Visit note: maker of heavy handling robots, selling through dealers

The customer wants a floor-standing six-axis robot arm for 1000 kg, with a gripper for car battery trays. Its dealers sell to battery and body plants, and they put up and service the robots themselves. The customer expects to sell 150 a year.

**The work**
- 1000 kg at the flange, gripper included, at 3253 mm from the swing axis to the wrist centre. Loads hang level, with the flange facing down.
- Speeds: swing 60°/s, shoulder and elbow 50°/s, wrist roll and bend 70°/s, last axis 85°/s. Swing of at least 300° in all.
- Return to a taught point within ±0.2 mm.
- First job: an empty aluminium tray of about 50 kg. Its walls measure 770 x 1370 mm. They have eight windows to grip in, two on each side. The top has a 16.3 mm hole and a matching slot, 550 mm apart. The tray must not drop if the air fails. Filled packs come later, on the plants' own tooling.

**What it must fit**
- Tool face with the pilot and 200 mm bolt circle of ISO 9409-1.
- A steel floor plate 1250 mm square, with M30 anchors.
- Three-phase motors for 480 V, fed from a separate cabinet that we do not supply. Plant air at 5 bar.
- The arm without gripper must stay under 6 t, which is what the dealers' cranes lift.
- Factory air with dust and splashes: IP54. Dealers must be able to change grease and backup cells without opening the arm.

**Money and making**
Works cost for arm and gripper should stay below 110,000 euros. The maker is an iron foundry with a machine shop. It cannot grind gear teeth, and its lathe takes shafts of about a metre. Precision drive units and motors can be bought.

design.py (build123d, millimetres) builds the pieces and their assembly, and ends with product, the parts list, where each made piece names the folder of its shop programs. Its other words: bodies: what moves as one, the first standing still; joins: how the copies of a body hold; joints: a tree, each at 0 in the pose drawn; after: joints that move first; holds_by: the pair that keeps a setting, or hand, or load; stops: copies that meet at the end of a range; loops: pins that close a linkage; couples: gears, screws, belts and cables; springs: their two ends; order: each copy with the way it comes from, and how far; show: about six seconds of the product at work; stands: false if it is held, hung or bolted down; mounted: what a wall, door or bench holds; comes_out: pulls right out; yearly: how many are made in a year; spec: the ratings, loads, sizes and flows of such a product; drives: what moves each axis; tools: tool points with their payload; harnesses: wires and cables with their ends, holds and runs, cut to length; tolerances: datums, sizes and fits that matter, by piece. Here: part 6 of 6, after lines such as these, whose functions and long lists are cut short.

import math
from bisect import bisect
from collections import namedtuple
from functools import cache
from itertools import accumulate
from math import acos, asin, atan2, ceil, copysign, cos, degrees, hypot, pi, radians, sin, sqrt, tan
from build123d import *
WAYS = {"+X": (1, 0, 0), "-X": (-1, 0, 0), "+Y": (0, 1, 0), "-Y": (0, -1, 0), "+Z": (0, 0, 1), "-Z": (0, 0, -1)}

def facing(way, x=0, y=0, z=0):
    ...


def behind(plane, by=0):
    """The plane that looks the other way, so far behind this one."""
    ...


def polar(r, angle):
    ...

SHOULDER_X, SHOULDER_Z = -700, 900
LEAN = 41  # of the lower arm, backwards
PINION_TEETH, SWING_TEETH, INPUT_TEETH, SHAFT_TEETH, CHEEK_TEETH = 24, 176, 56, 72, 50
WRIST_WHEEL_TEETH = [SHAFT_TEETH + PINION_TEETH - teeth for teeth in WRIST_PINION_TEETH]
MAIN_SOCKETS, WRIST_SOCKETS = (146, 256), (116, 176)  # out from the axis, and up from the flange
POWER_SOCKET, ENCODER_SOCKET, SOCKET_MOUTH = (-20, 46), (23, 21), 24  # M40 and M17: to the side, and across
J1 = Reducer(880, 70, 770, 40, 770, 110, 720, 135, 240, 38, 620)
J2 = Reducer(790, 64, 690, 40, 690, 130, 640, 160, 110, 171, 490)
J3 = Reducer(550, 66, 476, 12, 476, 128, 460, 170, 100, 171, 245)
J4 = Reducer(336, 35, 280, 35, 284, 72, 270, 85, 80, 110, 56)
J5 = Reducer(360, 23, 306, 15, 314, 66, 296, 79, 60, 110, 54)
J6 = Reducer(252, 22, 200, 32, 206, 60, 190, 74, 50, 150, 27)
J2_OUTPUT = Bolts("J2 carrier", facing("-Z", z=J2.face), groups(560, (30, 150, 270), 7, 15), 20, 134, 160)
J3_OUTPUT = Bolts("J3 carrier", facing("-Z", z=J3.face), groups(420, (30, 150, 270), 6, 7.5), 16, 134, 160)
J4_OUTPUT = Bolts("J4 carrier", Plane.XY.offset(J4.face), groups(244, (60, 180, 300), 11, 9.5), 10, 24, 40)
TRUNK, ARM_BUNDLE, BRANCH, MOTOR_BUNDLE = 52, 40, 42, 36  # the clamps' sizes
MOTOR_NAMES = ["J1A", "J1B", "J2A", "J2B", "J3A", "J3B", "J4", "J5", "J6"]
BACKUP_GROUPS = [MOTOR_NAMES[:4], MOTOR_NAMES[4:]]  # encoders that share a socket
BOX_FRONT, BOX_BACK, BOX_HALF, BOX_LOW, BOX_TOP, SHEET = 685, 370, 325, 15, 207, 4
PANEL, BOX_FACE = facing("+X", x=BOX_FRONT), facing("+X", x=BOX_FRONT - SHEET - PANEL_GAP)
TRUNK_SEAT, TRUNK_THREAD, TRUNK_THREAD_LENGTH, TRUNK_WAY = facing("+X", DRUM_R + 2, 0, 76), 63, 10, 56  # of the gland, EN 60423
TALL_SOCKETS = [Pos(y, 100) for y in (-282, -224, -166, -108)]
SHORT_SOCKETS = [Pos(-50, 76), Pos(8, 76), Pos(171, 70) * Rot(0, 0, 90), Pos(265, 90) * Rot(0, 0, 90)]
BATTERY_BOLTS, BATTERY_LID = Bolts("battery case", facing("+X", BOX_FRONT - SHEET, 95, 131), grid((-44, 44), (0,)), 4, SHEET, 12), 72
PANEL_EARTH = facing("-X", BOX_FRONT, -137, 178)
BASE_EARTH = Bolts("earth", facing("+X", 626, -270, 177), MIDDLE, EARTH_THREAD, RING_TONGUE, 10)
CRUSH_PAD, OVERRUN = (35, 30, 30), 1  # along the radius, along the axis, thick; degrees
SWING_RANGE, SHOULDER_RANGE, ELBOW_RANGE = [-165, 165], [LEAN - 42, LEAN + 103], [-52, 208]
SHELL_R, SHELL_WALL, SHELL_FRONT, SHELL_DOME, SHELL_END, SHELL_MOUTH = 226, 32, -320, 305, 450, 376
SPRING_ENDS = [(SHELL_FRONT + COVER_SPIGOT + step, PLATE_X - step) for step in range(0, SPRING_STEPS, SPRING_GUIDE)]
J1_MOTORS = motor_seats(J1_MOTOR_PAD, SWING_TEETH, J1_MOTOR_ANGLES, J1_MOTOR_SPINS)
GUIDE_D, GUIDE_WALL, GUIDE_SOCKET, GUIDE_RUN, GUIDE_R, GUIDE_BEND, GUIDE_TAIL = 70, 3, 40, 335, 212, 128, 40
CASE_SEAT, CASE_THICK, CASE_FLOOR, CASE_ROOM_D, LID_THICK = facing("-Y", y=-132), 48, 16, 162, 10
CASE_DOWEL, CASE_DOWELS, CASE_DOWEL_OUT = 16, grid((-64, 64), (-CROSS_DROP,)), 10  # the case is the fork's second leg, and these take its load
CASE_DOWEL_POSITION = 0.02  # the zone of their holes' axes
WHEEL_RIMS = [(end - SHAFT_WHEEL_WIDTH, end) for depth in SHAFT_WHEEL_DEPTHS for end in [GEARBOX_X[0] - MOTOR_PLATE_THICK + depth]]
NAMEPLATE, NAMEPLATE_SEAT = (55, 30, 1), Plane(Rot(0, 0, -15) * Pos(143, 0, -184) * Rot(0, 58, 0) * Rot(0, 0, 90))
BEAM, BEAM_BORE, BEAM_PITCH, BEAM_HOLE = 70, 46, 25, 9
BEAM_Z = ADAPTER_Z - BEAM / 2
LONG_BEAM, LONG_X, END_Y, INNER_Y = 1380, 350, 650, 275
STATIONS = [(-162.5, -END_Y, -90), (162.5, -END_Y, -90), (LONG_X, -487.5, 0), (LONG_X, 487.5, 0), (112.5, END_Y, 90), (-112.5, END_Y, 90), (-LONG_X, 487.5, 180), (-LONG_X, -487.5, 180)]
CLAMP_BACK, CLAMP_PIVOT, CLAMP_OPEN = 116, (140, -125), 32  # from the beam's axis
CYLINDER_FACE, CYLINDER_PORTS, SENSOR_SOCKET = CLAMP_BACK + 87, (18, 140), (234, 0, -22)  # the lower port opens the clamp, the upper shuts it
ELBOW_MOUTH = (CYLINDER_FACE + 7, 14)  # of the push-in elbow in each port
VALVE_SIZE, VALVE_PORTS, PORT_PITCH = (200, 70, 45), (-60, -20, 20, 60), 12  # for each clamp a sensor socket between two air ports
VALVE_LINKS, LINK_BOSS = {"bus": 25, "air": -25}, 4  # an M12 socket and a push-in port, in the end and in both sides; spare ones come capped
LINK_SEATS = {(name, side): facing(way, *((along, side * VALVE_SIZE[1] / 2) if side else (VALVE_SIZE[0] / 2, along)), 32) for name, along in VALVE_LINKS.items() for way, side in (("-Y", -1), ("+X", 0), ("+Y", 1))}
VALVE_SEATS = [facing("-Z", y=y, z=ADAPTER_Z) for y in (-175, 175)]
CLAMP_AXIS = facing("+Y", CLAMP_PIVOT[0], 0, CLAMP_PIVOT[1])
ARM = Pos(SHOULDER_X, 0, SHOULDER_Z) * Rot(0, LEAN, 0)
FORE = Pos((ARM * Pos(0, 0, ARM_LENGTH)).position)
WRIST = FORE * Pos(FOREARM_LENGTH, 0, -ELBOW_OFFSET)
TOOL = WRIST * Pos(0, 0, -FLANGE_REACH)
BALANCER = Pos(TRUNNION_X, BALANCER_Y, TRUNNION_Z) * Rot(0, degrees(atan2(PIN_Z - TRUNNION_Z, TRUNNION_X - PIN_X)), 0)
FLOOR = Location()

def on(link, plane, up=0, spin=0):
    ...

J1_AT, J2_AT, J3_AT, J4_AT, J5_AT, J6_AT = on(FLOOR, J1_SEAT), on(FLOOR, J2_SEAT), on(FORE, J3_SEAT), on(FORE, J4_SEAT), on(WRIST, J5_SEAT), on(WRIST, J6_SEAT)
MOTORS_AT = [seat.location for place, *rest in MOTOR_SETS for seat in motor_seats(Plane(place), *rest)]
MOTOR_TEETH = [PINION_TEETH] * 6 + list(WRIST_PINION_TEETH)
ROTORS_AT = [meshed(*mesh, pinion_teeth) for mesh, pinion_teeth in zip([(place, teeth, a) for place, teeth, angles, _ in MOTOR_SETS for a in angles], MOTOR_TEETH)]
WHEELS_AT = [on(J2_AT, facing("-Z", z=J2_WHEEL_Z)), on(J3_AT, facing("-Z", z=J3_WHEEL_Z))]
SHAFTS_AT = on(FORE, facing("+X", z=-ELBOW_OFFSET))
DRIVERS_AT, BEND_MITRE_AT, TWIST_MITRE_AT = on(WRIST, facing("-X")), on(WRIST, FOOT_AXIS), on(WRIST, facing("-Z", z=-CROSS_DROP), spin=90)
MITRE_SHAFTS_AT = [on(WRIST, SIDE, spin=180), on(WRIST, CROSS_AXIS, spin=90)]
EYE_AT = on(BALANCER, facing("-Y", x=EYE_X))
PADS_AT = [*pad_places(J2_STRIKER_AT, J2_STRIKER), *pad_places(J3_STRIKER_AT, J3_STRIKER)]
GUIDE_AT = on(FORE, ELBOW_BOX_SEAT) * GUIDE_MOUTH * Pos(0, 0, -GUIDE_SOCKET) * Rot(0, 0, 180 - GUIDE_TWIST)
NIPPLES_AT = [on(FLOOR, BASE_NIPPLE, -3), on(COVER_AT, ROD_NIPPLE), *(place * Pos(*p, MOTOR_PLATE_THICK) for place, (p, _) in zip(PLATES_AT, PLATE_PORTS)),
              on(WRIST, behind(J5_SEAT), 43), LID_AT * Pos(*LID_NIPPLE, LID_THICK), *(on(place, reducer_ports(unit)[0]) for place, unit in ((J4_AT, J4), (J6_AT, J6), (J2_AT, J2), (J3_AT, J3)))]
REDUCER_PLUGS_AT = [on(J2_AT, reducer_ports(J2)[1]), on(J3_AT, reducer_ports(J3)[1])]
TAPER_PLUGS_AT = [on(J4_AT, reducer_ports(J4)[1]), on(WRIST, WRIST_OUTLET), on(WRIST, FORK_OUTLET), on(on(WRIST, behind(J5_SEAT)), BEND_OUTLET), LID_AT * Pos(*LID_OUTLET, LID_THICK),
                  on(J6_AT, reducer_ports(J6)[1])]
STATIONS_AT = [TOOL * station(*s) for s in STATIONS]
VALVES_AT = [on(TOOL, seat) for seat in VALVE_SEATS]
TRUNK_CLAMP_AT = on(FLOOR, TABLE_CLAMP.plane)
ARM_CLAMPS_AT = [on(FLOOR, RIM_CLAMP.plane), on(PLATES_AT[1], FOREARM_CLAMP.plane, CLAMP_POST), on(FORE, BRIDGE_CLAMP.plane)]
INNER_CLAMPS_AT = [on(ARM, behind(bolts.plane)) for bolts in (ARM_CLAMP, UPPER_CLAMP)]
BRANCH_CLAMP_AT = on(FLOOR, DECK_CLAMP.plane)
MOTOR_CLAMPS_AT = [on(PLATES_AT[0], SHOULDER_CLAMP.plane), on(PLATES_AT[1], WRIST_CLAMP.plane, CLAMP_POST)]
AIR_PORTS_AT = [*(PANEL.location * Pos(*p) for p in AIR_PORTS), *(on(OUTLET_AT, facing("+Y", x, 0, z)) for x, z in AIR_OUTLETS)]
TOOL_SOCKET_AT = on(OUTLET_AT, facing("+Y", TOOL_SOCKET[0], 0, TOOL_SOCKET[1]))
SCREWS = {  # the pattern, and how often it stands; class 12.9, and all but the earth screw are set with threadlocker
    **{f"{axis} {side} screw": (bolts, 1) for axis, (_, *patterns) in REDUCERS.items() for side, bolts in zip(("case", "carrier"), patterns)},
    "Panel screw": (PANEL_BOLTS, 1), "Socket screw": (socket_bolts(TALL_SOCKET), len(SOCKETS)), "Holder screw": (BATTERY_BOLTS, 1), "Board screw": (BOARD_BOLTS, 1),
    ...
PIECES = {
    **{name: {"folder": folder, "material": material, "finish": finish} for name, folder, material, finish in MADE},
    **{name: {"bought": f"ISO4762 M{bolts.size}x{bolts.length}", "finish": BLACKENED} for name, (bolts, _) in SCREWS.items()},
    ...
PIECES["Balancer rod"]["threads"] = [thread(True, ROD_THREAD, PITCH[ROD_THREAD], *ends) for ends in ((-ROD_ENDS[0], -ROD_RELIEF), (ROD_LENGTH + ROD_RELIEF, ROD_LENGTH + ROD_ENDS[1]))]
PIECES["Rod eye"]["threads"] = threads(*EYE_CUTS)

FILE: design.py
def copies(text):
    """Names of copies from "Base, Dowel 1 2, Motor screw 3": no number means the first copy; for screws a number means that pattern, and none all of them."""
    names = []
    for item in text.split(", "):
        piece, numbers = " ".join(w for w in item.split() if not w.isdigit()), [int(w) for w in item.split() if w.isdigit()]
        count, patterns = (len(SCREWS[piece][0].points), SCREWS[piece][1]) if piece in SCREWS else (1, 1)
        names += [item] if item[0] == "@" else [f"{piece}-{(n - 1) * count + k + 1}" for n in numbers or range(1, patterns + 1) for k in range(count)]
    return names


def span(first, last):
    return " ".join(map(str, range(first, last + 1)))


def point(place, x=0, y=0, z=0):
    return [round(v, 3) for v in (place * Pos(x, y, z)).position]


def heading(place, x=0, y=0, z=1):
    return [round(v, 6) for v in (place * Pos(x, y, z)).position - place.position]


MOTORS = [("Main", n) for n in range(1, 7)] + [("Wrist", n) for n in range(1, 4)]
PINIONS = ["Swing pinion 1", "Swing pinion 2", *(f"Main pinion {n}" for n in range(1, 5)), "Roll pinion", "Bend pinion", "Twist pinion"]
MESHES = [("swing input", "Swing wheel-1", SWING_TEETH)] * 2 + [("shoulder input", "Input wheel-1", INPUT_TEETH)] * 2 + [("elbow input", "Input wheel-2", INPUT_TEETH)] * 2 + [
    (f"{name.lower()} shaft", f"{name} wheel-1", teeth) for name, teeth in zip(("Roll", "Bend", "Twist"), WRIST_WHEEL_TEETH)]
EIGHT = span(1, len(STATIONS))
J2_CAPS, J3_CAPS = f"J2 end cap {span(1, len(J2_OUTPUT.points))}", f"J3 end cap {span(1, len(J3_OUTPUT.points))}"
BODIES = {
    "base": "Base",
    "turntable": "Turntable, J1 reducer carrier, J1 carrier screw, J1 carrier O-ring, Tube seal, Side frame, Frame screw, Dowel 1 2 3 4, J2 reducer case, J2 case screw, J2 case O-ring, Shoulder motor plate, "
                 "Shoulder plate screw, Main motor 1 2 3 4, Main encoder 1 2 3 4, Motor screw 1 2 3 4, Motor O-ring 1 2 3 4, Shoulder pin, Shoulder pin screw, Trunnion pin 1 2, Trunnion screw, "
                 "Pivot bearing inner ring 1 3 4, Grease nipple 3, Trunk clamp, Trunk clamp screw, Bundle clamp 1, Bundle clamp screw 1, Branch clamp, Branch clamp screw, Motor clamp 1, Motor clamp screw 1, "
                 "J2 plate O-ring, Drain plug 1 4, Plug sealing ring 1 4, Shoulder striker, Shoulder striker screw, Crush pad 1 2, Index mark 2, Mark screw 2, "
                 f"Shoulder gear housing, Gear housing gasket 1, Gear housing O-ring 1, Gear housing screw 1, {J2_CAPS}, Grease nipple 10, Reducer plug 1",
    "lower arm": "Lower arm, J2 reducer carrier, J2 carrier screw, J2 carrier O-ring, J3 reducer carrier, J3 carrier screw, J3 carrier O-ring, Pivot bearing outer ring 1, Pivot bearing inner ring 2, Rod pin, "
                 "Rod pin screw, Inner clamp 1 2, Lower clamp screw, Upper clamp screw, J2 inner O-ring, J3 inner O-ring, Shoulder dog 1 2, Shoulder dog screw, Elbow dog, Elbow dog screw, "
                 "Rub plate, Rub plate screw, Carrier end cap 1 2",
    "balancer": "Balancer shell, Balancer cover, Balancer cover screw, Rod bush, Balancer cap, Cap screw, Pivot bearing outer ring 3 4, Outer spring, Inner spring, Core spring, Rod wiper, Grease nipple 2",
    "balancer rod": "Balancer rod, Rod eye, Pivot bearing outer ring 2, Thrust plate, Rod nut",
    "forearm": "Forearm, J3 reducer case, J3 case screw, J3 case O-ring, Elbow motor plate, Elbow plate screw, Dowel 5 6 7 8, Main motor 5 6, Main encoder 5 6, Wrist motor 1 2 3, Wrist encoder 1 2 3, "
               "Motor screw 5 6 7 8 9, Motor O-ring 5 6 7 8 9, Elbow stop, Elbow stop screw, Elbow box, Elbow box screw, Cable guide, Wrist motor plate, Wrist plate screw, Roll bearing outer ring, "
               "Roll shaft seal, J4 reducer case, J4 case screw, J4 case O-ring, Grease nipple 4 5 8, Bundle clamp 2 3, Bundle clamp screw 2 3, Motor clamp 2, Motor clamp screw 2, Clamp post 1 2 3 4, "
               "Outlet bracket, Outlet screw, Air port 3 4, Port nut 3 4, Tool socket, Socket nut, J3 plate O-ring, Wrist plate gasket, Drain plug 2 3, Plug sealing ring 2 3, Screw sleeve 1 2 3 4, "
               "Elbow striker, Elbow striker screw, Crush pad 3 4, Roll bore circlip, Tail bearing outer ring, Wrist plug 1, Guide tie, "
               f"Elbow gear housing, Gear housing gasket 2, Gear housing O-ring 2, Gear housing screw 2, {J3_CAPS}, Grease nipple 11, Reducer plug 2",
    "wrist": "Wrist body, J4 reducer carrier, J4 carrier screw, J4 carrier O-ring, J5 reducer carrier, J5 carrier screw, J5 carrier O-ring, Index tab, Tab screw, Bearing sleeve, Bend bearing outer ring, "
             "Mitre bearing outer ring 1 2, Circlip 1, Cheek bearing inner ring, J5 back screw, Wrist plug 2",
    "fork": "Wrist fork, J5 reducer case, J5 case screw, J5 case O-ring, J5 cover O-ring, Bend cover, Bend cover screw, Dowel 9, Cheek case, Cheek case screw, Cheek bearing outer ring, Cheek cover, Cheek cover screw, "
            "Mitre bearing outer ring 3 4, Circlip 2, J6 reducer case, J6 case screw, J6 case O-ring, Grease nipple 6 7 9, Cheek O-ring, Cheek gasket, Screw sealing ring 1 2 3 4, "
            "Cheek dowel 1 2, Cheek seal, Wrist plug 3 4 5 6, Nameplate",
    "flange": f"Tool flange, J6 reducer carrier, J6 carrier screw, Adapter plate, Valve 1 2, Valve screw, Tool screw, Tool dowel 1 2, Cross beam 1 2 3 4, Adapter screw, Long beam 1 2, Beam plug 1 2 3 4, Locating pin 1 2, Lower joint plate {EIGHT}, "
              f"Upper joint plate {EIGHT}, Joint screw, Clamp bracket {EIGHT}, Bracket screw, Power clamp body {EIGHT}, Power clamp screw, Index mark 1, Mark screw 1, Carrier end cap 3",
    "tray": "Tray",
    "swing input": "J1 reducer input, Swing wheel, Swing wheel screw",
    "shoulder input": "J2 reducer input, Input wheel 1, Hub washer 1, End screw 10",
    "elbow input": "J3 reducer input, Input wheel 2, Hub washer 2, End screw 11",
    "roll shaft": "Roll shaft, Roll wheel, Roll wheel circlip, Roll shaft circlip, Roll bearing inner ring, Bend needle bearing, Bend steady bush, J4 reducer input, Bend shaft seal",
    "bend shaft": "Bend shaft, Bend shim, Bend wheel, Bend wheel circlip 1 2, Twist steady bush 1 2, Bend drive gear, Bend bearing inner ring, Twist bearing outer ring, Twist bore circlip",
    "twist shaft": "Twist shaft, Twist shim, Tip washer, Tip screw, Twist wheel, Twist wheel circlip 1 2, Twist shaft circlip, Shaft key, Twist drive gear, Twist bearing inner ring, Tail bearing inner ring",
    "bend input": "J5 reducer input, Bend mitre gear, Shank key 1, Shank shim 1",
    "upper cross shaft": "Mitre gear shaft 1, Cross shaft shim 1, Mitre bearing inner ring 1 2, Bearing spacer 1, Cheek key 1, Cheek wheel 1, End washer 10, End screw 12",
    "lower cross shaft": "Mitre gear shaft 2, Cross shaft shim 2, Mitre bearing inner ring 3 4, Bearing spacer 2, Cheek key 2, Cheek wheel 2, End washer 11, End screw 13",
    "twist input": "J6 reducer input, Twist mitre gear, Shank key 2, Shank shim 2",
    **{f"{MOTOR_NAMES[k]} rotor": f"{kind} rotor {n}, {PINIONS[k]}, End washer {k + 1}, End screw {k + 1}" for k, (kind, n) in enumerate(MOTORS)},
    **{f"clamp {n}": f"Power clamp arm {n}, Power clamp grip {n}" for n in EIGHT.split()},
}
PRESSED = {
    "Connector panel": "Standoff 1 2 3 4, Earth stud",
    "Cable tube": "Tube guard 1 2", "Turntable": "Tube seal, Dowel 1 2 3 4", "Lower arm": "Pivot bearing outer ring 1", "J2 reducer input": "Input wheel 1", "J3 reducer input": "Input wheel 2",
    "Rod eye": "Pivot bearing outer ring 2", "Balancer shell": "Pivot bearing outer ring 3 4", "Balancer cover": "Rod bush, Rod wiper", "Forearm": "Roll shaft seal, Dowel 5 6 7 8",
    "J2 reducer case": J2_CAPS, "J3 reducer case": J3_CAPS, "Wrist motor plate": "Tail bearing outer ring", "Wrist fork": "Cheek dowel 1 2", "J5 reducer case": "Dowel 9",
    "J2 reducer carrier": "Carrier end cap 1", "J3 reducer carrier": "Carrier end cap 2", "J6 reducer carrier": "Carrier end cap 3",
    "Roll shaft": "Roll bearing inner ring, Bend needle bearing", "J4 reducer input": "Bend shaft seal", "Bend shaft": "Bend drive gear", "Twist shaft": "Twist drive gear, Twist bearing inner ring",
    "Bend drive gear": "Bend bearing inner ring, Twist bearing outer ring", "J5 reducer input": "Bend mitre gear", "J6 reducer input": "Twist mitre gear",
    "Mitre gear shaft 1": "Mitre bearing inner ring 1 2", "Mitre gear shaft 2": "Mitre bearing inner ring 3 4", "Wrist body": "Cheek bearing inner ring", "Cheek case": "Cheek bearing outer ring, Cheek seal",
    "Tool flange": "Tool dowel 1 2", "Long beam 1": "Beam plug 1 3", "Long beam 2": "Beam plug 2 4", **{f"Power clamp arm {n}": f"Power clamp grip {n}" for n in EIGHT.split()},
}
BONDED = {
    "Elbow box": "Cable guide", "Roll shaft": "Bend steady bush", "Bend shaft": "Twist steady bush 1 2", "Wrist fork": "Nameplate",
    "Connector panel": "Port label", "Swing stop": "Swing pad 1 2", "Shoulder striker": "Crush pad 1 2", "Elbow striker": "Crush pad 3 4",
}
UP, DOWN, NEAR, FAR, OUT, BACK = (WAYS[way] for way in ("+Z", "-Z", "-Y", "+Y", "+X", "-X"))
REARWARD, FORWARD = heading(BALANCER, 1, 0, 0), heading(BALANCER, -1, 0, 0)


def hinge(name, parent, place, axis=None, moves=None, travel=None):
    return {"name": name, "type": "hinge", "on": parent, "moves": moves or name, "at": point(place), "axis": axis or heading(place), **({"range": travel} if travel else {})}


def couple(follows, drive, ratio, between, **more):
    return {"follows": follows, "drive": drive, "ratio": ratio, "between": copies(between), **more}


def put(text, way=None, travel=0, *then):
    """One step of assembly for each part of the text between semicolons."""
    path = {"path": [[travel * v for v in way], *then]} if then else {"from": way, "travel": travel} if way else {}
    return [{"put": copies(part), **path} for part in text.split("; ")]


def aside(name, *steps):
    return [{"group": name, "steps": [step for some in steps for step in some]}]


def reducer(axis):
    return f"{axis} reducer case, {axis} reducer carrier, {axis} reducer input"


def bearing(name, n=1):
    return f"{name} bearing outer ring {n}, {name} bearing inner ring {n}"

def fit_motor(k):
    (kind, n), back, front = MOTORS[k], heading(MOTORS_AT[k]), heading(MOTORS_AT[k], z=-1)
    return [*aside(MOTOR_NAMES[k], put(f"{kind} motor {n}, {kind} rotor {n}, {kind} encoder {n}"), put(f"Motor O-ring {k + 1}; {PINIONS[k]}; End washer {k + 1}; End screw {k + 1}", front, 120)),
            *put(f"@{MOTOR_NAMES[k]}; Motor screw {k + 1}", back, 400)]


def fit_sideways(name, place, bolts):
    """Screws that are set into their holes from the side, beside the wrist's neck."""
    return [{"put": [screw], "path": [heading(place, z=bolts.length + 5), heading(place, *p, 0)]} for screw, p in zip(copies(name), bolts.points)]


def fit_pads(*numbers):
    return [step for n in numbers for step in put(f"Crush pad {n}", heading(PADS_AT[n - 1]), 10)]


def fit_input_wheel(n, axis):
    """On the bench press, with an anvil through the carrier under the input shaft; then the carrier is capped."""
    return aside(f"{axis} reducer", put(reducer(axis)), put(f"Input wheel {n}; Hub washer {n}; End screw {len(MOTORS) + n}", FAR, 120), put(f"Carrier end cap {n}", NEAR, 20))


def fit_gear_housing(n, axis):
    return aside(f"{axis.lower()} plate", put(f"{axis} motor plate"), put(f"Gear housing gasket {n}; {axis} gear housing; Gear housing screw {n}; Gear housing O-ring {n}", NEAR, 180))


def fit_cross_shaft(n):
    return [*aside(f"cross shaft {n}", put(f"Mitre gear shaft {n}"), put(f"Cross shaft shim {n}; {bearing('Mitre', 2 * n - 1)}; Bearing spacer {n}; {bearing('Mitre', 2 * n)}", NEAR, 120),
                   put(f"Cheek key {n}", heading(MITRE_SHAFTS_AT[n - 1], 1, 0, 0), 30)),
            *put(f"@cross shaft {n}; Circlip {n}", NEAR, 200)]


ORDER = [
    *put("Base"), *put("Grease nipple 1", NEAR, 30), *put("Earth screw", OUT, 80), *aside("turntable", put("Turntable"), put("Dowel 1 2", UP, 30), put("Dowel 3 4", FAR, 30)),
    *put(f"Tube O-ring; Cable tube; Tube screw; J1 case O-ring; {reducer('J1')}; J1 case screw; Swing wheel; Swing wheel screw; Stop ring; Ring screw; Swing stop; Swing stop screw; Swing pad 1 2; "
         "J1 carrier O-ring; @turntable; J1 carrier screw; Tube seal; Tube guard 2; Plug sealing ring 4; Drain plug 4; "
         "Trunk clamp, Bundle clamp 1, Branch clamp 1", UP, 320),
    *put("Tube guard 1", DOWN, 120), *aside("shoulder striker", put("Shoulder striker"), fit_pads(1, 2)),
    *fit_input_wheel(1, "J2"), *put("J2 case O-ring; @J2 reducer; J2 case screw; @shoulder striker; Shoulder striker screw", NEAR, 200),
    *put("Grease nipple 10", heading(NIPPLES_AT[9]), 20), *put("Reducer plug 1", heading(REDUCER_PLUGS_AT[0]), 20),
    *aside("eye", put("Rod eye"), put(bearing("Pivot", 2), NEAR, 80)),
    *aside("arm", put("Lower arm"), put(bearing("Pivot"), NEAR, 60), put("J2 carrier O-ring, J2 inner O-ring; J3 carrier O-ring, J3 inner O-ring", FAR, 40),
           put("Shoulder dog 1 2, Elbow dog; Shoulder dog screw, Elbow dog screw", FAR, 100), put("Rub plate; Rub plate screw", NEAR, 40),
           put("Inner clamp 1", FAR, 12, heading(ARM, z=-600)), put("Inner clamp 2", FAR, 2, heading(ARM, z=390), [0, -200, 0]),
           put("@eye", heading(ARM, 1, 0, 0), 400), put("Rod pin; Rod pin screw", NEAR, 400)),
    *fit_gear_housing(1, "Shoulder"),
    *put("@arm", NEAR, 100), *put(f"J2 carrier screw; {J2_CAPS}; J2 plate O-ring; @shoulder plate; Shoulder plate screw; "
                                  "Grease nipple 3; Plug sealing ring 1; Drain plug 1; Motor clamp 1", FAR, 400),
    *fit_motor(2), *fit_motor(3),
    *put("Side frame", UP, 14, [0, -300, 0]), *put("Frame screw; Index mark 2; Mark screw 2", UP, 100), *put("Shoulder pin; Shoulder pin screw", NEAR, 150),
    *aside("rod", put("Balancer rod"), put("Thrust plate; Rod nut", REARWARD, 120)), *aside("cover", put("Balancer cover"), put("Rod bush", REARWARD, 120), put("Rod wiper", FORWARD, 20),
                                                                                           put("Grease nipple 2", heading(NIPPLES_AT[1]), 30)),
    *aside("balancer", put("Balancer shell"), put(bearing("Pivot", 3), NEAR, 60), put(bearing("Pivot", 4), FAR, 60), put("@rod; Core spring; Inner spring; Outer spring; @cover; Balancer cover screw", FORWARD, 950)),
    *fit_motor(1),
    *aside("elbow striker", put("Elbow striker"), fit_pads(3, 4)), *fit_input_wheel(2, "J3"),
    *aside("forearm", put("Forearm"), put("Bundle clamp 3", UP, 320),
           put("J3 case O-ring; @J3 reducer; J3 case screw; @elbow striker; Elbow striker screw; Elbow stop; Elbow stop screw", NEAR, 300), put("Roll shaft seal", BACK, 150),
           put("Grease nipple 11", heading(NIPPLES_AT[10]), 20), put("Reducer plug 2", heading(REDUCER_PLUGS_AT[1]), 20)),
    *aside("outlets", put("Outlet bracket"), put("Air port 3 4, Tool socket", DOWN, 30), put("Port nut 3 4, Socket nut", UP, 30)),
    *fit_gear_housing(2, "Elbow"),
    *put(f"@forearm; J3 carrier screw; {J3_CAPS}; Dowel 5 6; J3 plate O-ring; @elbow plate; Elbow plate screw; Grease nipple 4; Plug sealing ring 2; Drain plug 2; @outlets; Outlet screw; "
         "Clamp post 1 2 3 4; Bundle clamp 2, Motor clamp 2", FAR, 400), *fit_motor(4), *fit_motor(5),
    *aside("guide", put("Elbow box"), put("Cable guide", heading(GUIDE_AT), 60), [{"put": copies("Guide tie"), "in_place": "tied"}]), *put("@guide; Screw sleeve 1 2 3 4; Elbow box screw", NEAR, 200),
    *aside("roll shaft", put("Roll shaft"), put("Bend steady bush", OUT, 620), put(f"Bend needle bearing; Roll shaft circlip; {bearing('Roll')}", BACK, 70)),
    *put("@roll shaft", BACK, 1450), *put("Roll bore circlip; Roll wheel; Roll wheel circlip", BACK, 120),
    *put(f"J4 case O-ring; {reducer('J4')}; J4 case screw; Bend shaft seal; J4 carrier O-ring", OUT, 150), *put("Grease nipple 8", FAR, 20), *put("Wrist plug 1", DOWN, 20),
    *aside("twist shaft", put("Twist shaft"), put(f"Twist shaft circlip; {bearing('Twist')}", OUT, 60)),
    *aside("bend gear", put("Bend drive gear"), put(f"Bend shim; {bearing('Bend')}", BACK, 80)),
    *aside("inner shafts", put("Bend shaft"), put("Twist steady bush 1", BACK, 600), put("Twist steady bush 2", OUT, 600), put("@bend gear", OUT, 100), put("@twist shaft", OUT, 1750),
           put("Twist bore circlip; Twist shim", OUT, 40), put("Shaft key", FAR, 5, [40, 0, 0]), put("Twist drive gear; Tip washer; Tip screw", OUT, 60), put("Bearing sleeve", BACK, 1700)),
    *put("@inner shafts", OUT, 1500), *put("Wrist body", OUT, 300), *fit_sideways("J4 carrier screw", J4_AT, J4_OUTPUT),
    *put("Index tab; Tab screw", NEAR, 40), *put("Wrist plug 2", OUT, 20),
    *put("Bend wheel circlip 2; Bend wheel; Bend wheel circlip 1; Twist wheel circlip 2; Twist wheel; Twist wheel circlip 1", BACK, 100),
    *aside("wrist plate", put("Wrist motor plate"), put(bearing("Tail"), OUT, 20)),
    *put("Dowel 7 8; Wrist plate gasket; @wrist plate; Wrist plate screw; Grease nipple 5; Plug sealing ring 3; Drain plug 3", BACK, 60), *fit_motor(6), *fit_motor(7), *fit_motor(8),
    *aside("fork", put("Wrist fork"), put("Cheek dowel 1 2", NEAR, 30), put("Wrist plug 3", BACK, 20), put("Nameplate", heading(NAMEPLATE_SEAT.location), 20)),
    *fit_cross_shaft(1), *put("J5 carrier O-ring", FAR, 30), *put("@fork", DOWN, 400),
    *aside("bend mitre", put("Bend mitre gear"), put("Shank shim 1", FAR, 50), put("Shank key 1", OUT, 20)), *aside("bend reducer", put(reducer("J5")), put("@bend mitre; Dowel 9", NEAR, 60)),
    *put("J5 case O-ring; @bend reducer; J5 case screw; J5 back screw; J5 cover O-ring; Bend cover; Bend cover screw; Grease nipple 6; Wrist plug 4", FAR, 150), *put("J5 carrier screw", NEAR, 260), *fit_cross_shaft(2),
    *aside("cheek case", put("Cheek case"), put(f"Cheek seal; {bearing('Cheek')}", NEAR, 80)),
    *put("Cheek O-ring; @cheek case; Screw sealing ring 1 2 3 4; Cheek case screw; Cheek wheel 1; Cheek wheel 2; End washer 10 11; End screw 12 13; Cheek gasket; Cheek cover; Cheek cover screw; "
         "Grease nipple 7; Wrist plug 5", NEAR, 80),
    *aside("twist mitre", put("Twist mitre gear"), put("Shank shim 2", DOWN, 50), put("Shank key 2", NEAR, 20)),
    *aside("twist reducer", put(reducer("J6")), put("@twist mitre", UP, 60), put("Carrier end cap 3", DOWN, 20)),
    *put("J6 case O-ring; @twist reducer; J6 case screw; Tool flange; J6 carrier screw; Tool dowel 1 2", DOWN, 120),
    *put("Grease nipple 9", heading(NIPPLES_AT[8]), 40), *put("Wrist plug 6", heading(TAPER_PLUGS_AT[5]), 40), *put("Index mark 1; Mark screw 1", NEAR, 30),
    *aside("panel", put("Connector panel"), put("Standoff 1 2 3 4, Earth stud, Port label; Power socket 1 2 3 4, Signal socket 1 2 3 4, Air port 1 2; Socket screw", OUT, 50),
           put("Port nut 1 2, Earth nut; Battery case; Backup board; Board screw", BACK, 50), put("Holder screw", OUT, 20)),
    # The harness is drawn in through the gland and laid into the open clamps; then their screws close them
    *put("Cable gland", OUT, 200), *put("Lower clamp screw, Upper clamp screw", NEAR, 130), *put("Trunk clamp screw; Bundle clamp screw 1", UP, 90, [1200, 0, 0]),
    *put("Branch clamp screw", UP, 220, [0, -150, 0], [1200, 0, 0]), *put("Bundle clamp screw 3", UP, 320),
    *put("Bundle clamp screw 2, Motor clamp screw", FAR, 85), *put("Panel gasket; @panel; Panel screw", OUT, 100),
    *put("@balancer", REARWARD, 1200), *put("Trunnion pin 1; Trunnion screw 1", NEAR, 150), *put("Trunnion pin 2; Trunnion screw 2", FAR, 150), *put("Balancer cap; Cap screw", REARWARD, 40),
    *fit_motor(0),
    *(step for n, place in enumerate(STATIONS_AT, 1) for step in aside(f"clamp {n}", put(f"Power clamp body {n}, Power clamp arm {n}, Power clamp grip {n}"),
                                                                       put(f"Clamp bracket {n}; Power clamp screw {n}", heading(place, -1, 0, 0), 150))),
    *aside("gripper", put("Adapter plate"), put("Valve 1 2; Valve screw; Cross beam 2 3; Adapter screw; Long beam 1 2; Cross beam 1 4", DOWN, 120), put(f"Lower joint plate {EIGHT}", DOWN, 30),
           put(f"Upper joint plate {EIGHT}; Joint screw", UP, 110), put("Locating pin 1 2", DOWN, 20), put("Beam plug 1 2", NEAR, 30), put("Beam plug 3 4", FAR, 30)),
    *put("@gripper; Tool screw; Tray", DOWN, 150),
    *(step for n, place in enumerate(STATIONS_AT, 1) for step in (*put(f"@clamp {n}", heading(place, 1, 0, 0), 120), *put(f"Bracket screw {n}", heading(place, -1, 0, 0), 88, [0, 0, 120]))),
]


def clamp_hold(clamp, screws, place, bundle):
    return {"by": copies(clamp)[0], "at": point(place, z=bundle / 2 + 8), "along": heading(place, 0, 1, 0), "after": copies(screws)[0]}


def motor_end(k, side, plug):
    (kind, n), (out, up) = MOTORS[k], MAIN_SOCKETS if k < 6 else WRIST_SOCKETS
    return {"on": f"{kind} motor-{n}", "by": plug, "at": point(MOTORS_AT[k], side, out, up - SOCKET_MOUTH), "out": heading(MOTORS_AT[k], z=-1), "keyed": "by the branch's length and label", **({} if k else {"after": "Motor screw-1"}),
            **({"exit": BACK} if k < len(J1_MOTORS) and side == POWER_SOCKET[0] else {})}  # angled plugs clear the turntable's rim


def panel_end(copy, place, amps):
    return {"on": "Connector panel-1", "drawn": copy, "by": "heavy-duty", "at": point(PANEL.location * place, z=-16), "out": BACK, "amps": amps, "keyed": "coding pins", "fitted_in_place": True}


def motor_wires(k):
    """Power and the brake's pair are fine-stranded cores that lie loose in sheath and conduit, and so bear far more twist than a laid-up cable; a socket takes the motors of one main axis, or the wrist's three."""
    name, socket, amps = MOTOR_NAMES[k], min(k // 2, 3), 22 if k < 6 else 20  # at stall torque, without end
    rows = [("U", "6 mm2 brown", amps), ("V", "6 mm2 black", amps), ("W", "6 mm2 grey", amps), ("PE", "6 mm2 green-yellow", 0), ("BRAKE", "0.75 mm2 red", 0.5), ("BRAKE_RETURN", "0.75 mm2 white", 0.5)]
    return [[net if net == "PE" else f"{name}_{net}", f"power{socket + 1}.{6 * (k - 2 * socket) + pin}", f"{name}_motor.{pin}", f"{core} PTFE flex 600 V", load] for pin, (net, core, load) in enumerate(rows, 1)]


def encoder_cable(k):
    name, group = MOTOR_NAMES[k], int(k >= len(BACKUP_GROUPS[0]))
    rows = [("5V", "red", 0.2), ("GND", "black", 0.2), ("DATA_A", "green", 0.01), ("DATA_B", "yellow", 0.01), ("6V", "orange", 0.001), ("SCREEN", "grey", 0)]
    cores = [[net if net == "GND" else f"{name}_{net}", str(6 * BACKUP_GROUPS[group].index(name) + pin), str(pin), *rest] for pin, (net, *rest) in enumerate(rows, 1)]
    return {"kind": "6x0.25 PTFE twisted-pair screened robot cable", "d": 5, "from": f"signal{group + 1}", "to": f"{name}_encoder", "cores": cores}


def guide_point(angle):
    return point(GUIDE_AT, GUIDE_R - polar(GUIDE_R, angle)[0], 0, GUIDE_RUN + polar(GUIDE_R, angle)[1])


def tied(*via):
    return {"via": list(via), "cover": "ties"}


def braided(*via):
    """Inside the arm and the cable guide, where no hand reaches."""
    return {"via": list(via), "cover": "braid"}


def sleeved(*via):
    """A closed polyurethane sheath, where the bundle twists or loops."""
    return {"via": list(via), "cover": "sleeve"}


def piped(bore, *via):
    """Closed corrugated conduit, wherever the bundle lies still in the open; the glands of the motors' plugs grip and seal it."""
    return {"via": list(via), "cover": f"conduit {bore}"}


def valve_port(n, name, side):
    """A supply port of a valve terminal: in one of its sides, or in its end."""
    place = on(VALVES_AT[n - 1], LINK_SEATS[name, side], LINK_BOSS)
    return {"on": f"Valve-{n}", "by": "M12 5" if name == "bus" else "fitting", "at": point(place), "out": heading(place)}


def feed_point(name, x):
    """The gripper's feed passes under a long beam and ends outside it."""
    return point(TOOL, x, VALVE_SEATS[0].origin.Y - VALVE_LINKS[name] / 2, BEAM_Z - (BEAM + FEEDS[name][0] + 1) / 2)


def tool_cable(start, end):
    """IO-Link, port class B, IEC 61131-9: the sensors and the solenoids each have their own 24 V."""
    cores = [("24V", "brown", 0.3), ("VALVE_24V", "white", 0.1), ("0V", "blue", 0.3), ("IO_LINK", "black", 0.01), ("VALVE_0V", "grey", 0.1)]
    return {"kind": "5x0.25 PTFE robot cable", "d": FEEDS["bus"][0], "from": start, "to": end, "cores": [[net, str(pin), str(pin), *rest] for pin, (net, *rest) in enumerate(cores, 1)]}


def clamp_lines(n, valve, port, length):
    """The hoses that open and shut a power clamp and its sensors' cable, tied under the inner cross beam and under the clamp's own beam"""
    place, (x, y, _), body, step = STATIONS_AT[n - 1], STATIONS[n - 1], f"Power clamp body-{n}", f"@clamp {n}"
    own = f"Cross beam-{1 if y < 0 else 4}" if abs(y) == END_Y else f"Long beam-{1 if x > 0 else 2}"
    lines = [("open", -1, "fitting", "fitting", (*ELBOW_MOUTH, CYLINDER_PORTS[0]), 135, 100), ("shut", 1, "fitting", "fitting", (*ELBOW_MOUTH, CYLINDER_PORTS[1]), 135, 205),
             ("sensor", 0, "M8 4", "M12 4", SENSOR_SOCKET, 105, 140)]  # its place and plug at the valve, its plug and place at the clamp, the free lengths there
    cores = [("24V", "brown", 0.03), (f"CLAMP{n}_OPEN", "white", 0.01), ("0V", "blue", 0.03), (f"CLAMP{n}_SHUT", "black", 0.01)]
    outward, aside_way = heading(place, 1, 0, 0), heading(place, 0, 1, 0)
    ends, runs = {}, [tied("inner", length, "outer"), tied("outer", 145, "fan")]
    for name, side, valve_plug, clamp_plug, mouth, first, last in lines:
        ends[f"valve_{name}"] = {"on": f"Valve-{valve + 1}", "by": valve_plug, "at": point(VALVES_AT[valve], VALVE_PORTS[port] + side * PORT_PITCH, 0, VALVE_SIZE[2]), "out": DOWN,
                                 **({} if side else {"exit": FAR if y > 0 else NEAR, "keyed": "by its label"})}
        ends[name] = {"on": body, "by": clamp_plug, "at": point(place, *mouth), "out": aside_way, "after": step, **({} if side else {"out": outward, "exit": aside_way})}
        runs += [[f"valve_{name}", first, "inner"], ["fan", last, name]]
    return {"name": f"Clamp {n}", "after": "@gripper", "ends": ends, "runs": runs,
            "holds": {"inner": {"tie": f"Cross beam-{valve + 2}", "at": point(TOOL, 1.7 * VALVE_PORTS[port], copysign(INNER_Y, y), BEAM_Z + UNDER_BEAM), "along": FAR},
                      "outer": {"tie": own, "at": point(place, 0, 55, UNDER_BEAM), "along": outward}, "fan": {"at": point(place, 140, 40, -22), "along": outward}},
            "cables": [*({"kind": "PU hose 4x2.5 grey", "d": 4, "from": f"valve_{name}", "to": name} for name in ("open", "shut")),
                       {"kind": "4x0.14 PUR sensor cable grey", "d": 4, "from": "valve_sensor", "to": "sensor", "cores": [[net, str(pin), str(pin), *rest] for pin, (net, *rest) in enumerate(cores, 1)]}]}


UNDER_BEAM = -BEAM / 2 - 4.5
FEEDS, FEED_TAIL = {"bus": (4.5, 216), "air": (8, 255)}, 70  # across, free length
# To each motor: the last clamp, the free lengths of its power and encoder cables, and their way.
MOTOR_WAYS = [
    ("deck", 600, 680, FLOOR, [(-205, 280, 440), (-160, 380, 460), (-60, 396, 490)]), ("deck", 465, 525, FLOOR, [(-215, 280, 450), (-215, 380, 510)]),
    ("shoulder", 545, 550, FLOOR, [(-430, 420, 950), (-470, 450, 850), (-520, 420, 710)]), ("shoulder", 600, 670, FLOOR, [(-520, 395, 1060), (-720, 410, 1090)]),
    ("elbow", 550, 570, FORE, [(10, 200, -70), (0, 180, 80), (60, 190, 150)]), ("elbow", 520, 570, FORE, [(0, 200, -70), (-10, 180, 80), (-60, 190, 150)]),
    ("wrist", 730, 760, FORE, [(-250, 205, -110), (-330, 130, -35), (-380, -10, -60), (-385, -80, -150)]), ("wrist", 410, 450, FORE, [(-250, 240, -250), (-350, 228, -320)]), ("wrist", 365, 395, FORE, [(-290, 238, -160)]),
]
HOSE_WAYS = [(0, 1, 400), (0, 2, 440), (0, 3, 335), (1, 3, 415), (1, 2, 390), (1, 1, 420), (1, 0, 335), (0, 0, 415)]  # to each power clamp: valve, set of ports, free length between the beams
# The cabinet is left out. Its supplies and outputs reach the robot through the connector panel:
#   480 V three-phase from nine servo amplifiers, through power sockets 1 to 4: to each main motor its stall current of 22 A without end and 52 A for a second; to each wrist motor 20 and 30 A
#   earth: a core to each motor, and a wire each from the sockets' earth screws to the base and to the panel
#   90 V from the brake relays, 0.5 A to each brake: a pair in the motor's power cable; the stop buttons open the amplifiers' contactors and these relays
#   5 V, 0.2 A and a serial pair from the servo card to each encoder, which also reports the winding's heat: signal sockets 1 and 2
#   6 V from the cells through the backup board, 0.2 mA to each encoder while the cabinet is off
#   24 V, 0.3 A for the gripper's sensors, 24 V, 0.1 A for its solenoids and an IO-Link line, from the cabinet's master through signal socket 3 to the tool socket at the elbow; signal socket 4 is spare
#   air at 5 bar from the panel's two ports to the outlets at the elbow; the gripper's first valve terminal passes air, 24 V and data to the second
# The user's dress pack, which joins the elbow's tool socket and outlet to the gripper's feed, is left out with the cabinet
HARNESSES = [
    {"name": "Arm", "after": "Cable gland-1",
     "ends": {
         **{f"power{n}": panel_end(f"Power socket-{n}", place, 40) for n, place in enumerate(TALL_SOCKETS, 1)},
         **{f"signal{n}": panel_end(f"Signal socket-{n}", place, 10) for n, place in enumerate(SHORT_SOCKETS[:3], 1)},
         "tool": {"on": "Outlet bracket-1", "drawn": "Tool socket-1", "by": "M12 5", "at": point(TOOL_SOCKET_AT, z=-12), "out": heading(TOOL_SOCKET_AT, z=-1), "fitted_in_place": True},
         **{f"backup{n}": {"board": "Backup board-1", "ref": f"J{n + 1}"} for n in (1, 2)},
         **{f"air{n}": {"on": f"Air port-{n}", "by": "fitting", "at": point(place, z=-20), "out": heading(place, z=-1)} for n, place in enumerate(AIR_PORTS_AT, 1)},
         **{f"{name}_{part}": motor_end(k, side, plug) for k, name in enumerate(MOTOR_NAMES) for part, side, plug in (("motor", POWER_SOCKET[0], "M40 6"), ("encoder", ENCODER_SOCKET[0], "M17 6"))},
         "base_earth": {"on": "Earth screw-1", "by": "ring M6", "at": point(BASE_EARTH.plane.location), "out": DOWN, "row": OUT},
         "panel_earth": {"on": "Earth stud-1", "by": "ring M6", "at": point(PANEL_EARTH.location, z=SHEET), "out": DOWN, "row": BACK},
     },
     "holds": {
         "base": {"by": "Cable gland-1", "at": point(TRUNK_SEAT.location, z=27), "along": BACK}, "table": clamp_hold("Trunk clamp", "Trunk clamp screw", TRUNK_CLAMP_AT, TRUNK),
         "deck": clamp_hold("Branch clamp", "Branch clamp screw", BRANCH_CLAMP_AT, BRANCH),
         **{name: clamp_hold(f"Motor clamp {k + 1}", f"Motor clamp screw {k + 1}", MOTOR_CLAMPS_AT[k], MOTOR_BUNDLE) for k, name in enumerate(("shoulder", "wrist"))},
         **{name: clamp_hold(f"Bundle clamp {k + 1}", f"Bundle clamp screw {k + 1}", ARM_CLAMPS_AT[k], ARM_BUNDLE) for k, name in enumerate(("rim", "elbow", "bridge"))},
         "foot": clamp_hold("Inner clamp 1", "Lower clamp screw", INNER_CLAMPS_AT[0], ARM_BUNDLE), "head": clamp_hold("Inner clamp 2", "Upper clamp screw", INNER_CLAMPS_AT[1], ARM_BUNDLE),
     },
     "runs": [
         *(tied(end, length, "base") for end, length in (("power1", 390), ("power2", 335), ("power3", 265), ("power4", 240), ("signal1", 205), ("signal2", 195))), ["signal3", 290, "base"],
         ["air1", 345, "base"], ["air2", 400, "base"], ["backup1", 110, "signal1"], ["backup2", 110, "signal2"],
         ["base_earth", 145, "power1"], ["panel_earth", 140, "power2"],
         sleeved("base", 1058, [400, 0, 60], [130, 0, 40], [30, 0, 110], [0, 0, 300], [-25, -20, 420], [-90, -70, 480], "table"),  # twisted 155 degrees a metre, or 500 if the length in the tube took it all; the cores bear 930
         piped(26, "table", 460, [-290, -162, 470], [-342, -62, 450], "deck"), piped(22, "deck", 725, [-210, 300, 470], [-230, 410, 600], "shoulder"), sleeved("table", 330, "rim"),
         sleeved("rim", 865, [-620, -325, 640], [SHOULDER_X + 20, -325, SHOULDER_Z], "foot"), braided("foot", 415, "head"),
         braided("head", 1800, point(ARM, 0, -325, 960), point(FORE, -10, -275, 60), *map(guide_point, (GUIDE_BEND, 96, 64, 32, 0)), point(GUIDE_AT, z=160), point(GUIDE_AT), point(FORE, 465, -150, -205), "bridge"),
         sleeved("bridge", 460, point(FORE, 400, 150, -160), "elbow"), piped(22, "elbow", 215, "wrist"), ["elbow", 255, "air3"], ["elbow", 145, "air4"], ["elbow", 170, "tool"],
         *(run for name, (hold, power, encoder, link, way) in zip(MOTOR_NAMES, MOTOR_WAYS) for points in [[point(link, *p) for p in way]]
           for run in (piped(12, hold, power, *points, f"{name}_motor"), [hold, encoder, *points, f"{name}_encoder"])),
     ],
     "cables": [*map(encoder_cable, range(len(MOTORS))), tool_cable("signal3", "tool"), *({"kind": "PU hose 10x7 black", "d": 10, "from": f"air{n}", "to": f"air{n + 2}"} for n in (1, 2))],
     "wires": [wire for k in range(len(MOTORS)) for wire in motor_wires(k)]
              + [wire for n, group in enumerate(BACKUP_GROUPS, 1) for k, name in enumerate(group)
               for wire in ([f"{name}_6V", f"backup{n}.{k + 1}", f"signal{n}.{6 * k + 5}", "AWG24 orange", 0.001], ["GND", f"backup{n}.{len(group) + k + 1}", f"signal{n}.{6 * k + 2}", "AWG24 black", 0.001])]
              + [["PE", f"{socket}.PE", f"{end}.1", "4 mm2 green-yellow flex"] for socket, end in (("power1", "base_earth"), ("power2", "panel_earth"))]},
    {"name": "Cells", "after": "Holder screw-1",
     "ends": {"case": {"on": "Battery case-1", "by": "lead", "at": point(BATTERY_BOLTS.plane.location, -BATTERY_LID / 2, 20, -40), "out": NEAR}, "board": {"board": "Backup board-1", "ref": "J1"}},
     "runs": [["case", 85, "board"]],
     "wires": [["CELLS", "case.1", "board.1", "AWG24 red", 0.002], ["GND", "case.2", "board.2", "AWG24 black", 0.002]]},
    {"name": "Gripper feed", "after": "@gripper",
     "ends": {**{name: valve_port(1, name, 0) for name in VALVE_LINKS},
              **{f"{name}_in": {"by": "open", "body": "flange", "at": feed_point(name, LONG_X + FEED_TAIL), "out": BACK} for name in FEEDS}},
     "holds": {f"{name}_tie": {"tie": "Long beam-1", "at": feed_point(name, LONG_X), "along": OUT} for name in FEEDS},
     "runs": [[name, length, f"{name}_tie", FEED_TAIL, f"{name}_in"] for name, (*_, length) in FEEDS.items()],
     "cables": [tool_cable("bus_in", "bus"), {"kind": "PU hose 8x5.5 grey", "d": 8, "from": "air_in", "to": "air"}]},
    {"name": "Valve link", "after": "@gripper",
     "ends": {f"{name}{n}": valve_port(n, name, side) for n, side in ((1, -1), (2, 1)) for name in VALVE_LINKS},
     "runs": [["bus1", 200, "bus2"], ["air1", 280, "air2"]],
     "cables": [tool_cable("bus1", "bus2"), {"kind": "PU hose 8x5.5 grey", "d": 8, "from": "air1", "to": "air2"}]},
    *(clamp_lines(n, *way) for n, way in enumerate(HOSE_WAYS, 1)),
]
CLAMPS_OPEN = {f"clamp {n}": CLAMP_OPEN for n in EIGHT.split()}

product = {
    "name": "Six-axis industrial robot, 1000 kg payload, with tray gripper",
    "yearly": 150,
    "pieces": PIECES,
    "bodies": {body: copies(text) for body, text in BODIES.items()},
    "joins": [[name, *copies(host), kind] for kind, table in (("press", PRESSED), ("glue", BONDED), ("tie", {"Cable guide": "Guide tie"})) for host, text in table.items() for name in copies(text)],
    "joints": [
        hinge("swing", "base", J1_AT, UP, "turntable", SWING_RANGE),
        hinge("shoulder", "turntable", J2_AT, NEAR, "lower arm", SHOULDER_RANGE),
        {**hinge("elbow", "lower arm", J3_AT, NEAR, "forearm", ELBOW_RANGE), "after": {"shoulder": LEAN}},  # with the lower arm leaning back, the controller keeps the forearm off the balancer
        hinge("roll", "forearm", J4_AT, OUT, "wrist", [-360, 360]),
        hinge("bend", "wrist", WRIST, NEAR, "fork", [-30, 210]),
        hinge("twist", "fork", J6_AT, DOWN, "flange", [-360, 360]),
        hinge("balancer", "turntable", BALANCER, FAR),
        {"name": "balancer rod", "type": "slide", "on": "balancer", "moves": "balancer rod", "at": point(BALANCER, SHELL_FRONT), "axis": FORWARD, "range": [-44, 153]},
        hinge("swing input", "turntable", J1_AT), hinge("shoulder input", "turntable", WHEELS_AT[0]), hinge("elbow input", "forearm", WHEELS_AT[1]),
        *(hinge(f"{name} shaft", link, SHAFTS_AT * Pos(0, 0, rim[0]), BACK) for name, link, rim in zip(("roll", "bend", "twist"), ("forearm", "wrist", "forearm"), WHEEL_RIMS)),
        hinge("bend input", "wrist", BEND_MITRE_AT), hinge("upper cross shaft", "fork", MITRE_SHAFTS_AT[0]), hinge("lower cross shaft", "fork", MITRE_SHAFTS_AT[1]), hinge("twist input", "fork", TWIST_MITRE_AT),
        *(hinge(f"{name} rotor", "turntable" if k < 4 else "forearm", ROTORS_AT[k]) for k, name in enumerate(MOTOR_NAMES)),
        *(hinge(f"clamp {n}", "flange", on(place, behind(CLAMP_AXIS)), travel=[0, CLAMP_OPEN]) for n, place in enumerate(STATIONS_AT, 1)),
        {"name": "tray", "type": "slide", "on": "flange", "moves": "tray", "at": point(TOOL), "axis": DOWN, "range": [0, 100], "comes_out": True, "after": CLAMPS_OPEN,
         "holds_by": copies("Power clamp body, Power clamp arm")},
    ],
    "stops": [{"joint": joint, "at": end + way * over, "between": copies(pair)} for joint, ends, over, pairs in (
        ("swing", SWING_RANGE, 0.3, ("Turntable, Swing pad 2", "Turntable, Swing pad 1")), ("shoulder", SHOULDER_RANGE, OVERRUN, ("Shoulder dog 1, Crush pad 2", "Shoulder dog 2, Crush pad 1")),
        ("elbow", ELBOW_RANGE, OVERRUN, ("Elbow dog, Crush pad 3", "Elbow dog, Crush pad 4"))) for end, way, pair in zip(ends, (-1, 1), pairs)],
    "loops": [{"between": ["balancer rod", "lower arm"], "at": point(EYE_AT), "axis": FAR}],
    "couples": [
        *(couple(follows, drive, ratio, f"{axis} reducer input, {axis} reducer {side}", unit=True) for follows, drive, ratio, axis, side in (
            ("swing input", "swing", J1.ratio, "J1", "carrier"), ("shoulder input", "shoulder", -J2.ratio, "J2", "carrier"), ("elbow input", "elbow", -J3.ratio, "J3", "case"),
            ("roll shaft", "roll", -J4.ratio, "J4", "carrier"), ("bend input", "bend", J5.ratio, "J5", "case"), ("twist input", "twist", J6.ratio, "J6", "carrier"))),
        couple("bend shaft", "bend input", -1, "Bend drive gear, Bend mitre gear"),
        couple("lower cross shaft", "twist input", -1, "Mitre gear shaft 2, Twist mitre gear"),
        couple("upper cross shaft", "lower cross shaft", -1, "Cheek wheel 1 2"),
        couple("twist shaft", "upper cross shaft", -1, "Twist drive gear, Mitre gear shaft 1"),
        *({"follows": f"{name} rotor", "drive": drive, "ratio": -teeth / own, "between": [*copies(gear), wheel]} for name, gear, own, (drive, wheel, teeth) in zip(MOTOR_NAMES, PINIONS, MOTOR_TEETH, MESHES)),
    ],
    "springs": [{"copy": name, "from": ["balancer", point(BALANCER, low)], "to": ["balancer rod", point(BALANCER, high)]} for name, (low, high) in zip(copies("Outer spring, Inner spring, Core spring"), SPRING_ENDS)],
    # Rated torque is at most motors x stall torque x ratio x 0.8; the peak is what the reducer allows.
    "drives": [
        {"joint": "swing", "by": copies("Main motor 1, Main rotor 1"), "rated": 23600, "peak": 50000, "speed": 60, "brake": True},
        {"joint": "shoulder", "by": copies("Main motor 3, Main rotor 3"), "rated": 33800, "peak": 70000, "speed": 50, "brake": True},
        {"joint": "elbow", "by": copies("Main motor 5, Main rotor 5"), "rated": 33800, "peak": 45000, "speed": 50, "brake": True},
        {"joint": "roll", "by": copies("Wrist motor 1, Wrist rotor 1"), "rated": 9200, "peak": 14000, "speed": 70, "brake": True},
        {"joint": "bend", "by": copies("Wrist motor 2, Wrist rotor 2"), "rated": 9200, "peak": 14000, "speed": 70, "brake": True, "with": "roll"},
        {"joint": "twist", "by": copies("Wrist motor 3, Wrist rotor 3"), "rated": 5800, "peak": 8000, "speed": 85, "brake": True, "with": "bend"},
        *({"joint": f"clamp {n}", "by": copies(f"Power clamp body {n}, Power clamp arm {n}"), "rated": 160, "peak": 160, "speed": 90, "brake": True} for n in EIGHT.split()),
    ],
    "tools": [{"on": "Tool flange-1", "at": point(TOOL), "payload_kg": 1000}],
    # Both cheek dowels carry load, so neither stands in a slot; each piece's pair of holes is reamed in one set-up
    "tolerances": {name: {"features": [{"at": point(face.location, *p, -CASE_DOWEL_OUT / 2), "size": "H7", "position": CASE_DOWEL_POSITION} for p in points]}
                   for name, face, points in (("Wrist fork", CASE_SEAT, CASE_DOWELS), ("Cheek case", facing("-Z"), [(x, -y) for x, y in CASE_DOWELS]))},
    "harnesses": HARNESSES,
    "order": ORDER,
    "show": [
        {"move": {"shoulder": 25, "elbow": -25}, "seconds": 1},
        {"move": {"swing": -165, "twist": -90}, "seconds": 2.8},
        {"move": {"shoulder": 12, "elbow": 10, "roll": 30, "bend": 20, "twist": 0}, "seconds": 1.3},
        {"move": {"shoulder": 3, "elbow": -15, "roll": 0, "bend": 12}, "seconds": 1.1},
        {"move": CLAMPS_OPEN, "seconds": 0.5},
        {"move": {"elbow": -11, "bend": 8, "tray": 90}, "seconds": 0.5},
    ],
    "stands": False,
    "mounted": ["Base-1"],
    "spec": {"volts": 480, "grams": 5300000 + 165000},  # the arm, and an estimate for gripper and tray
}
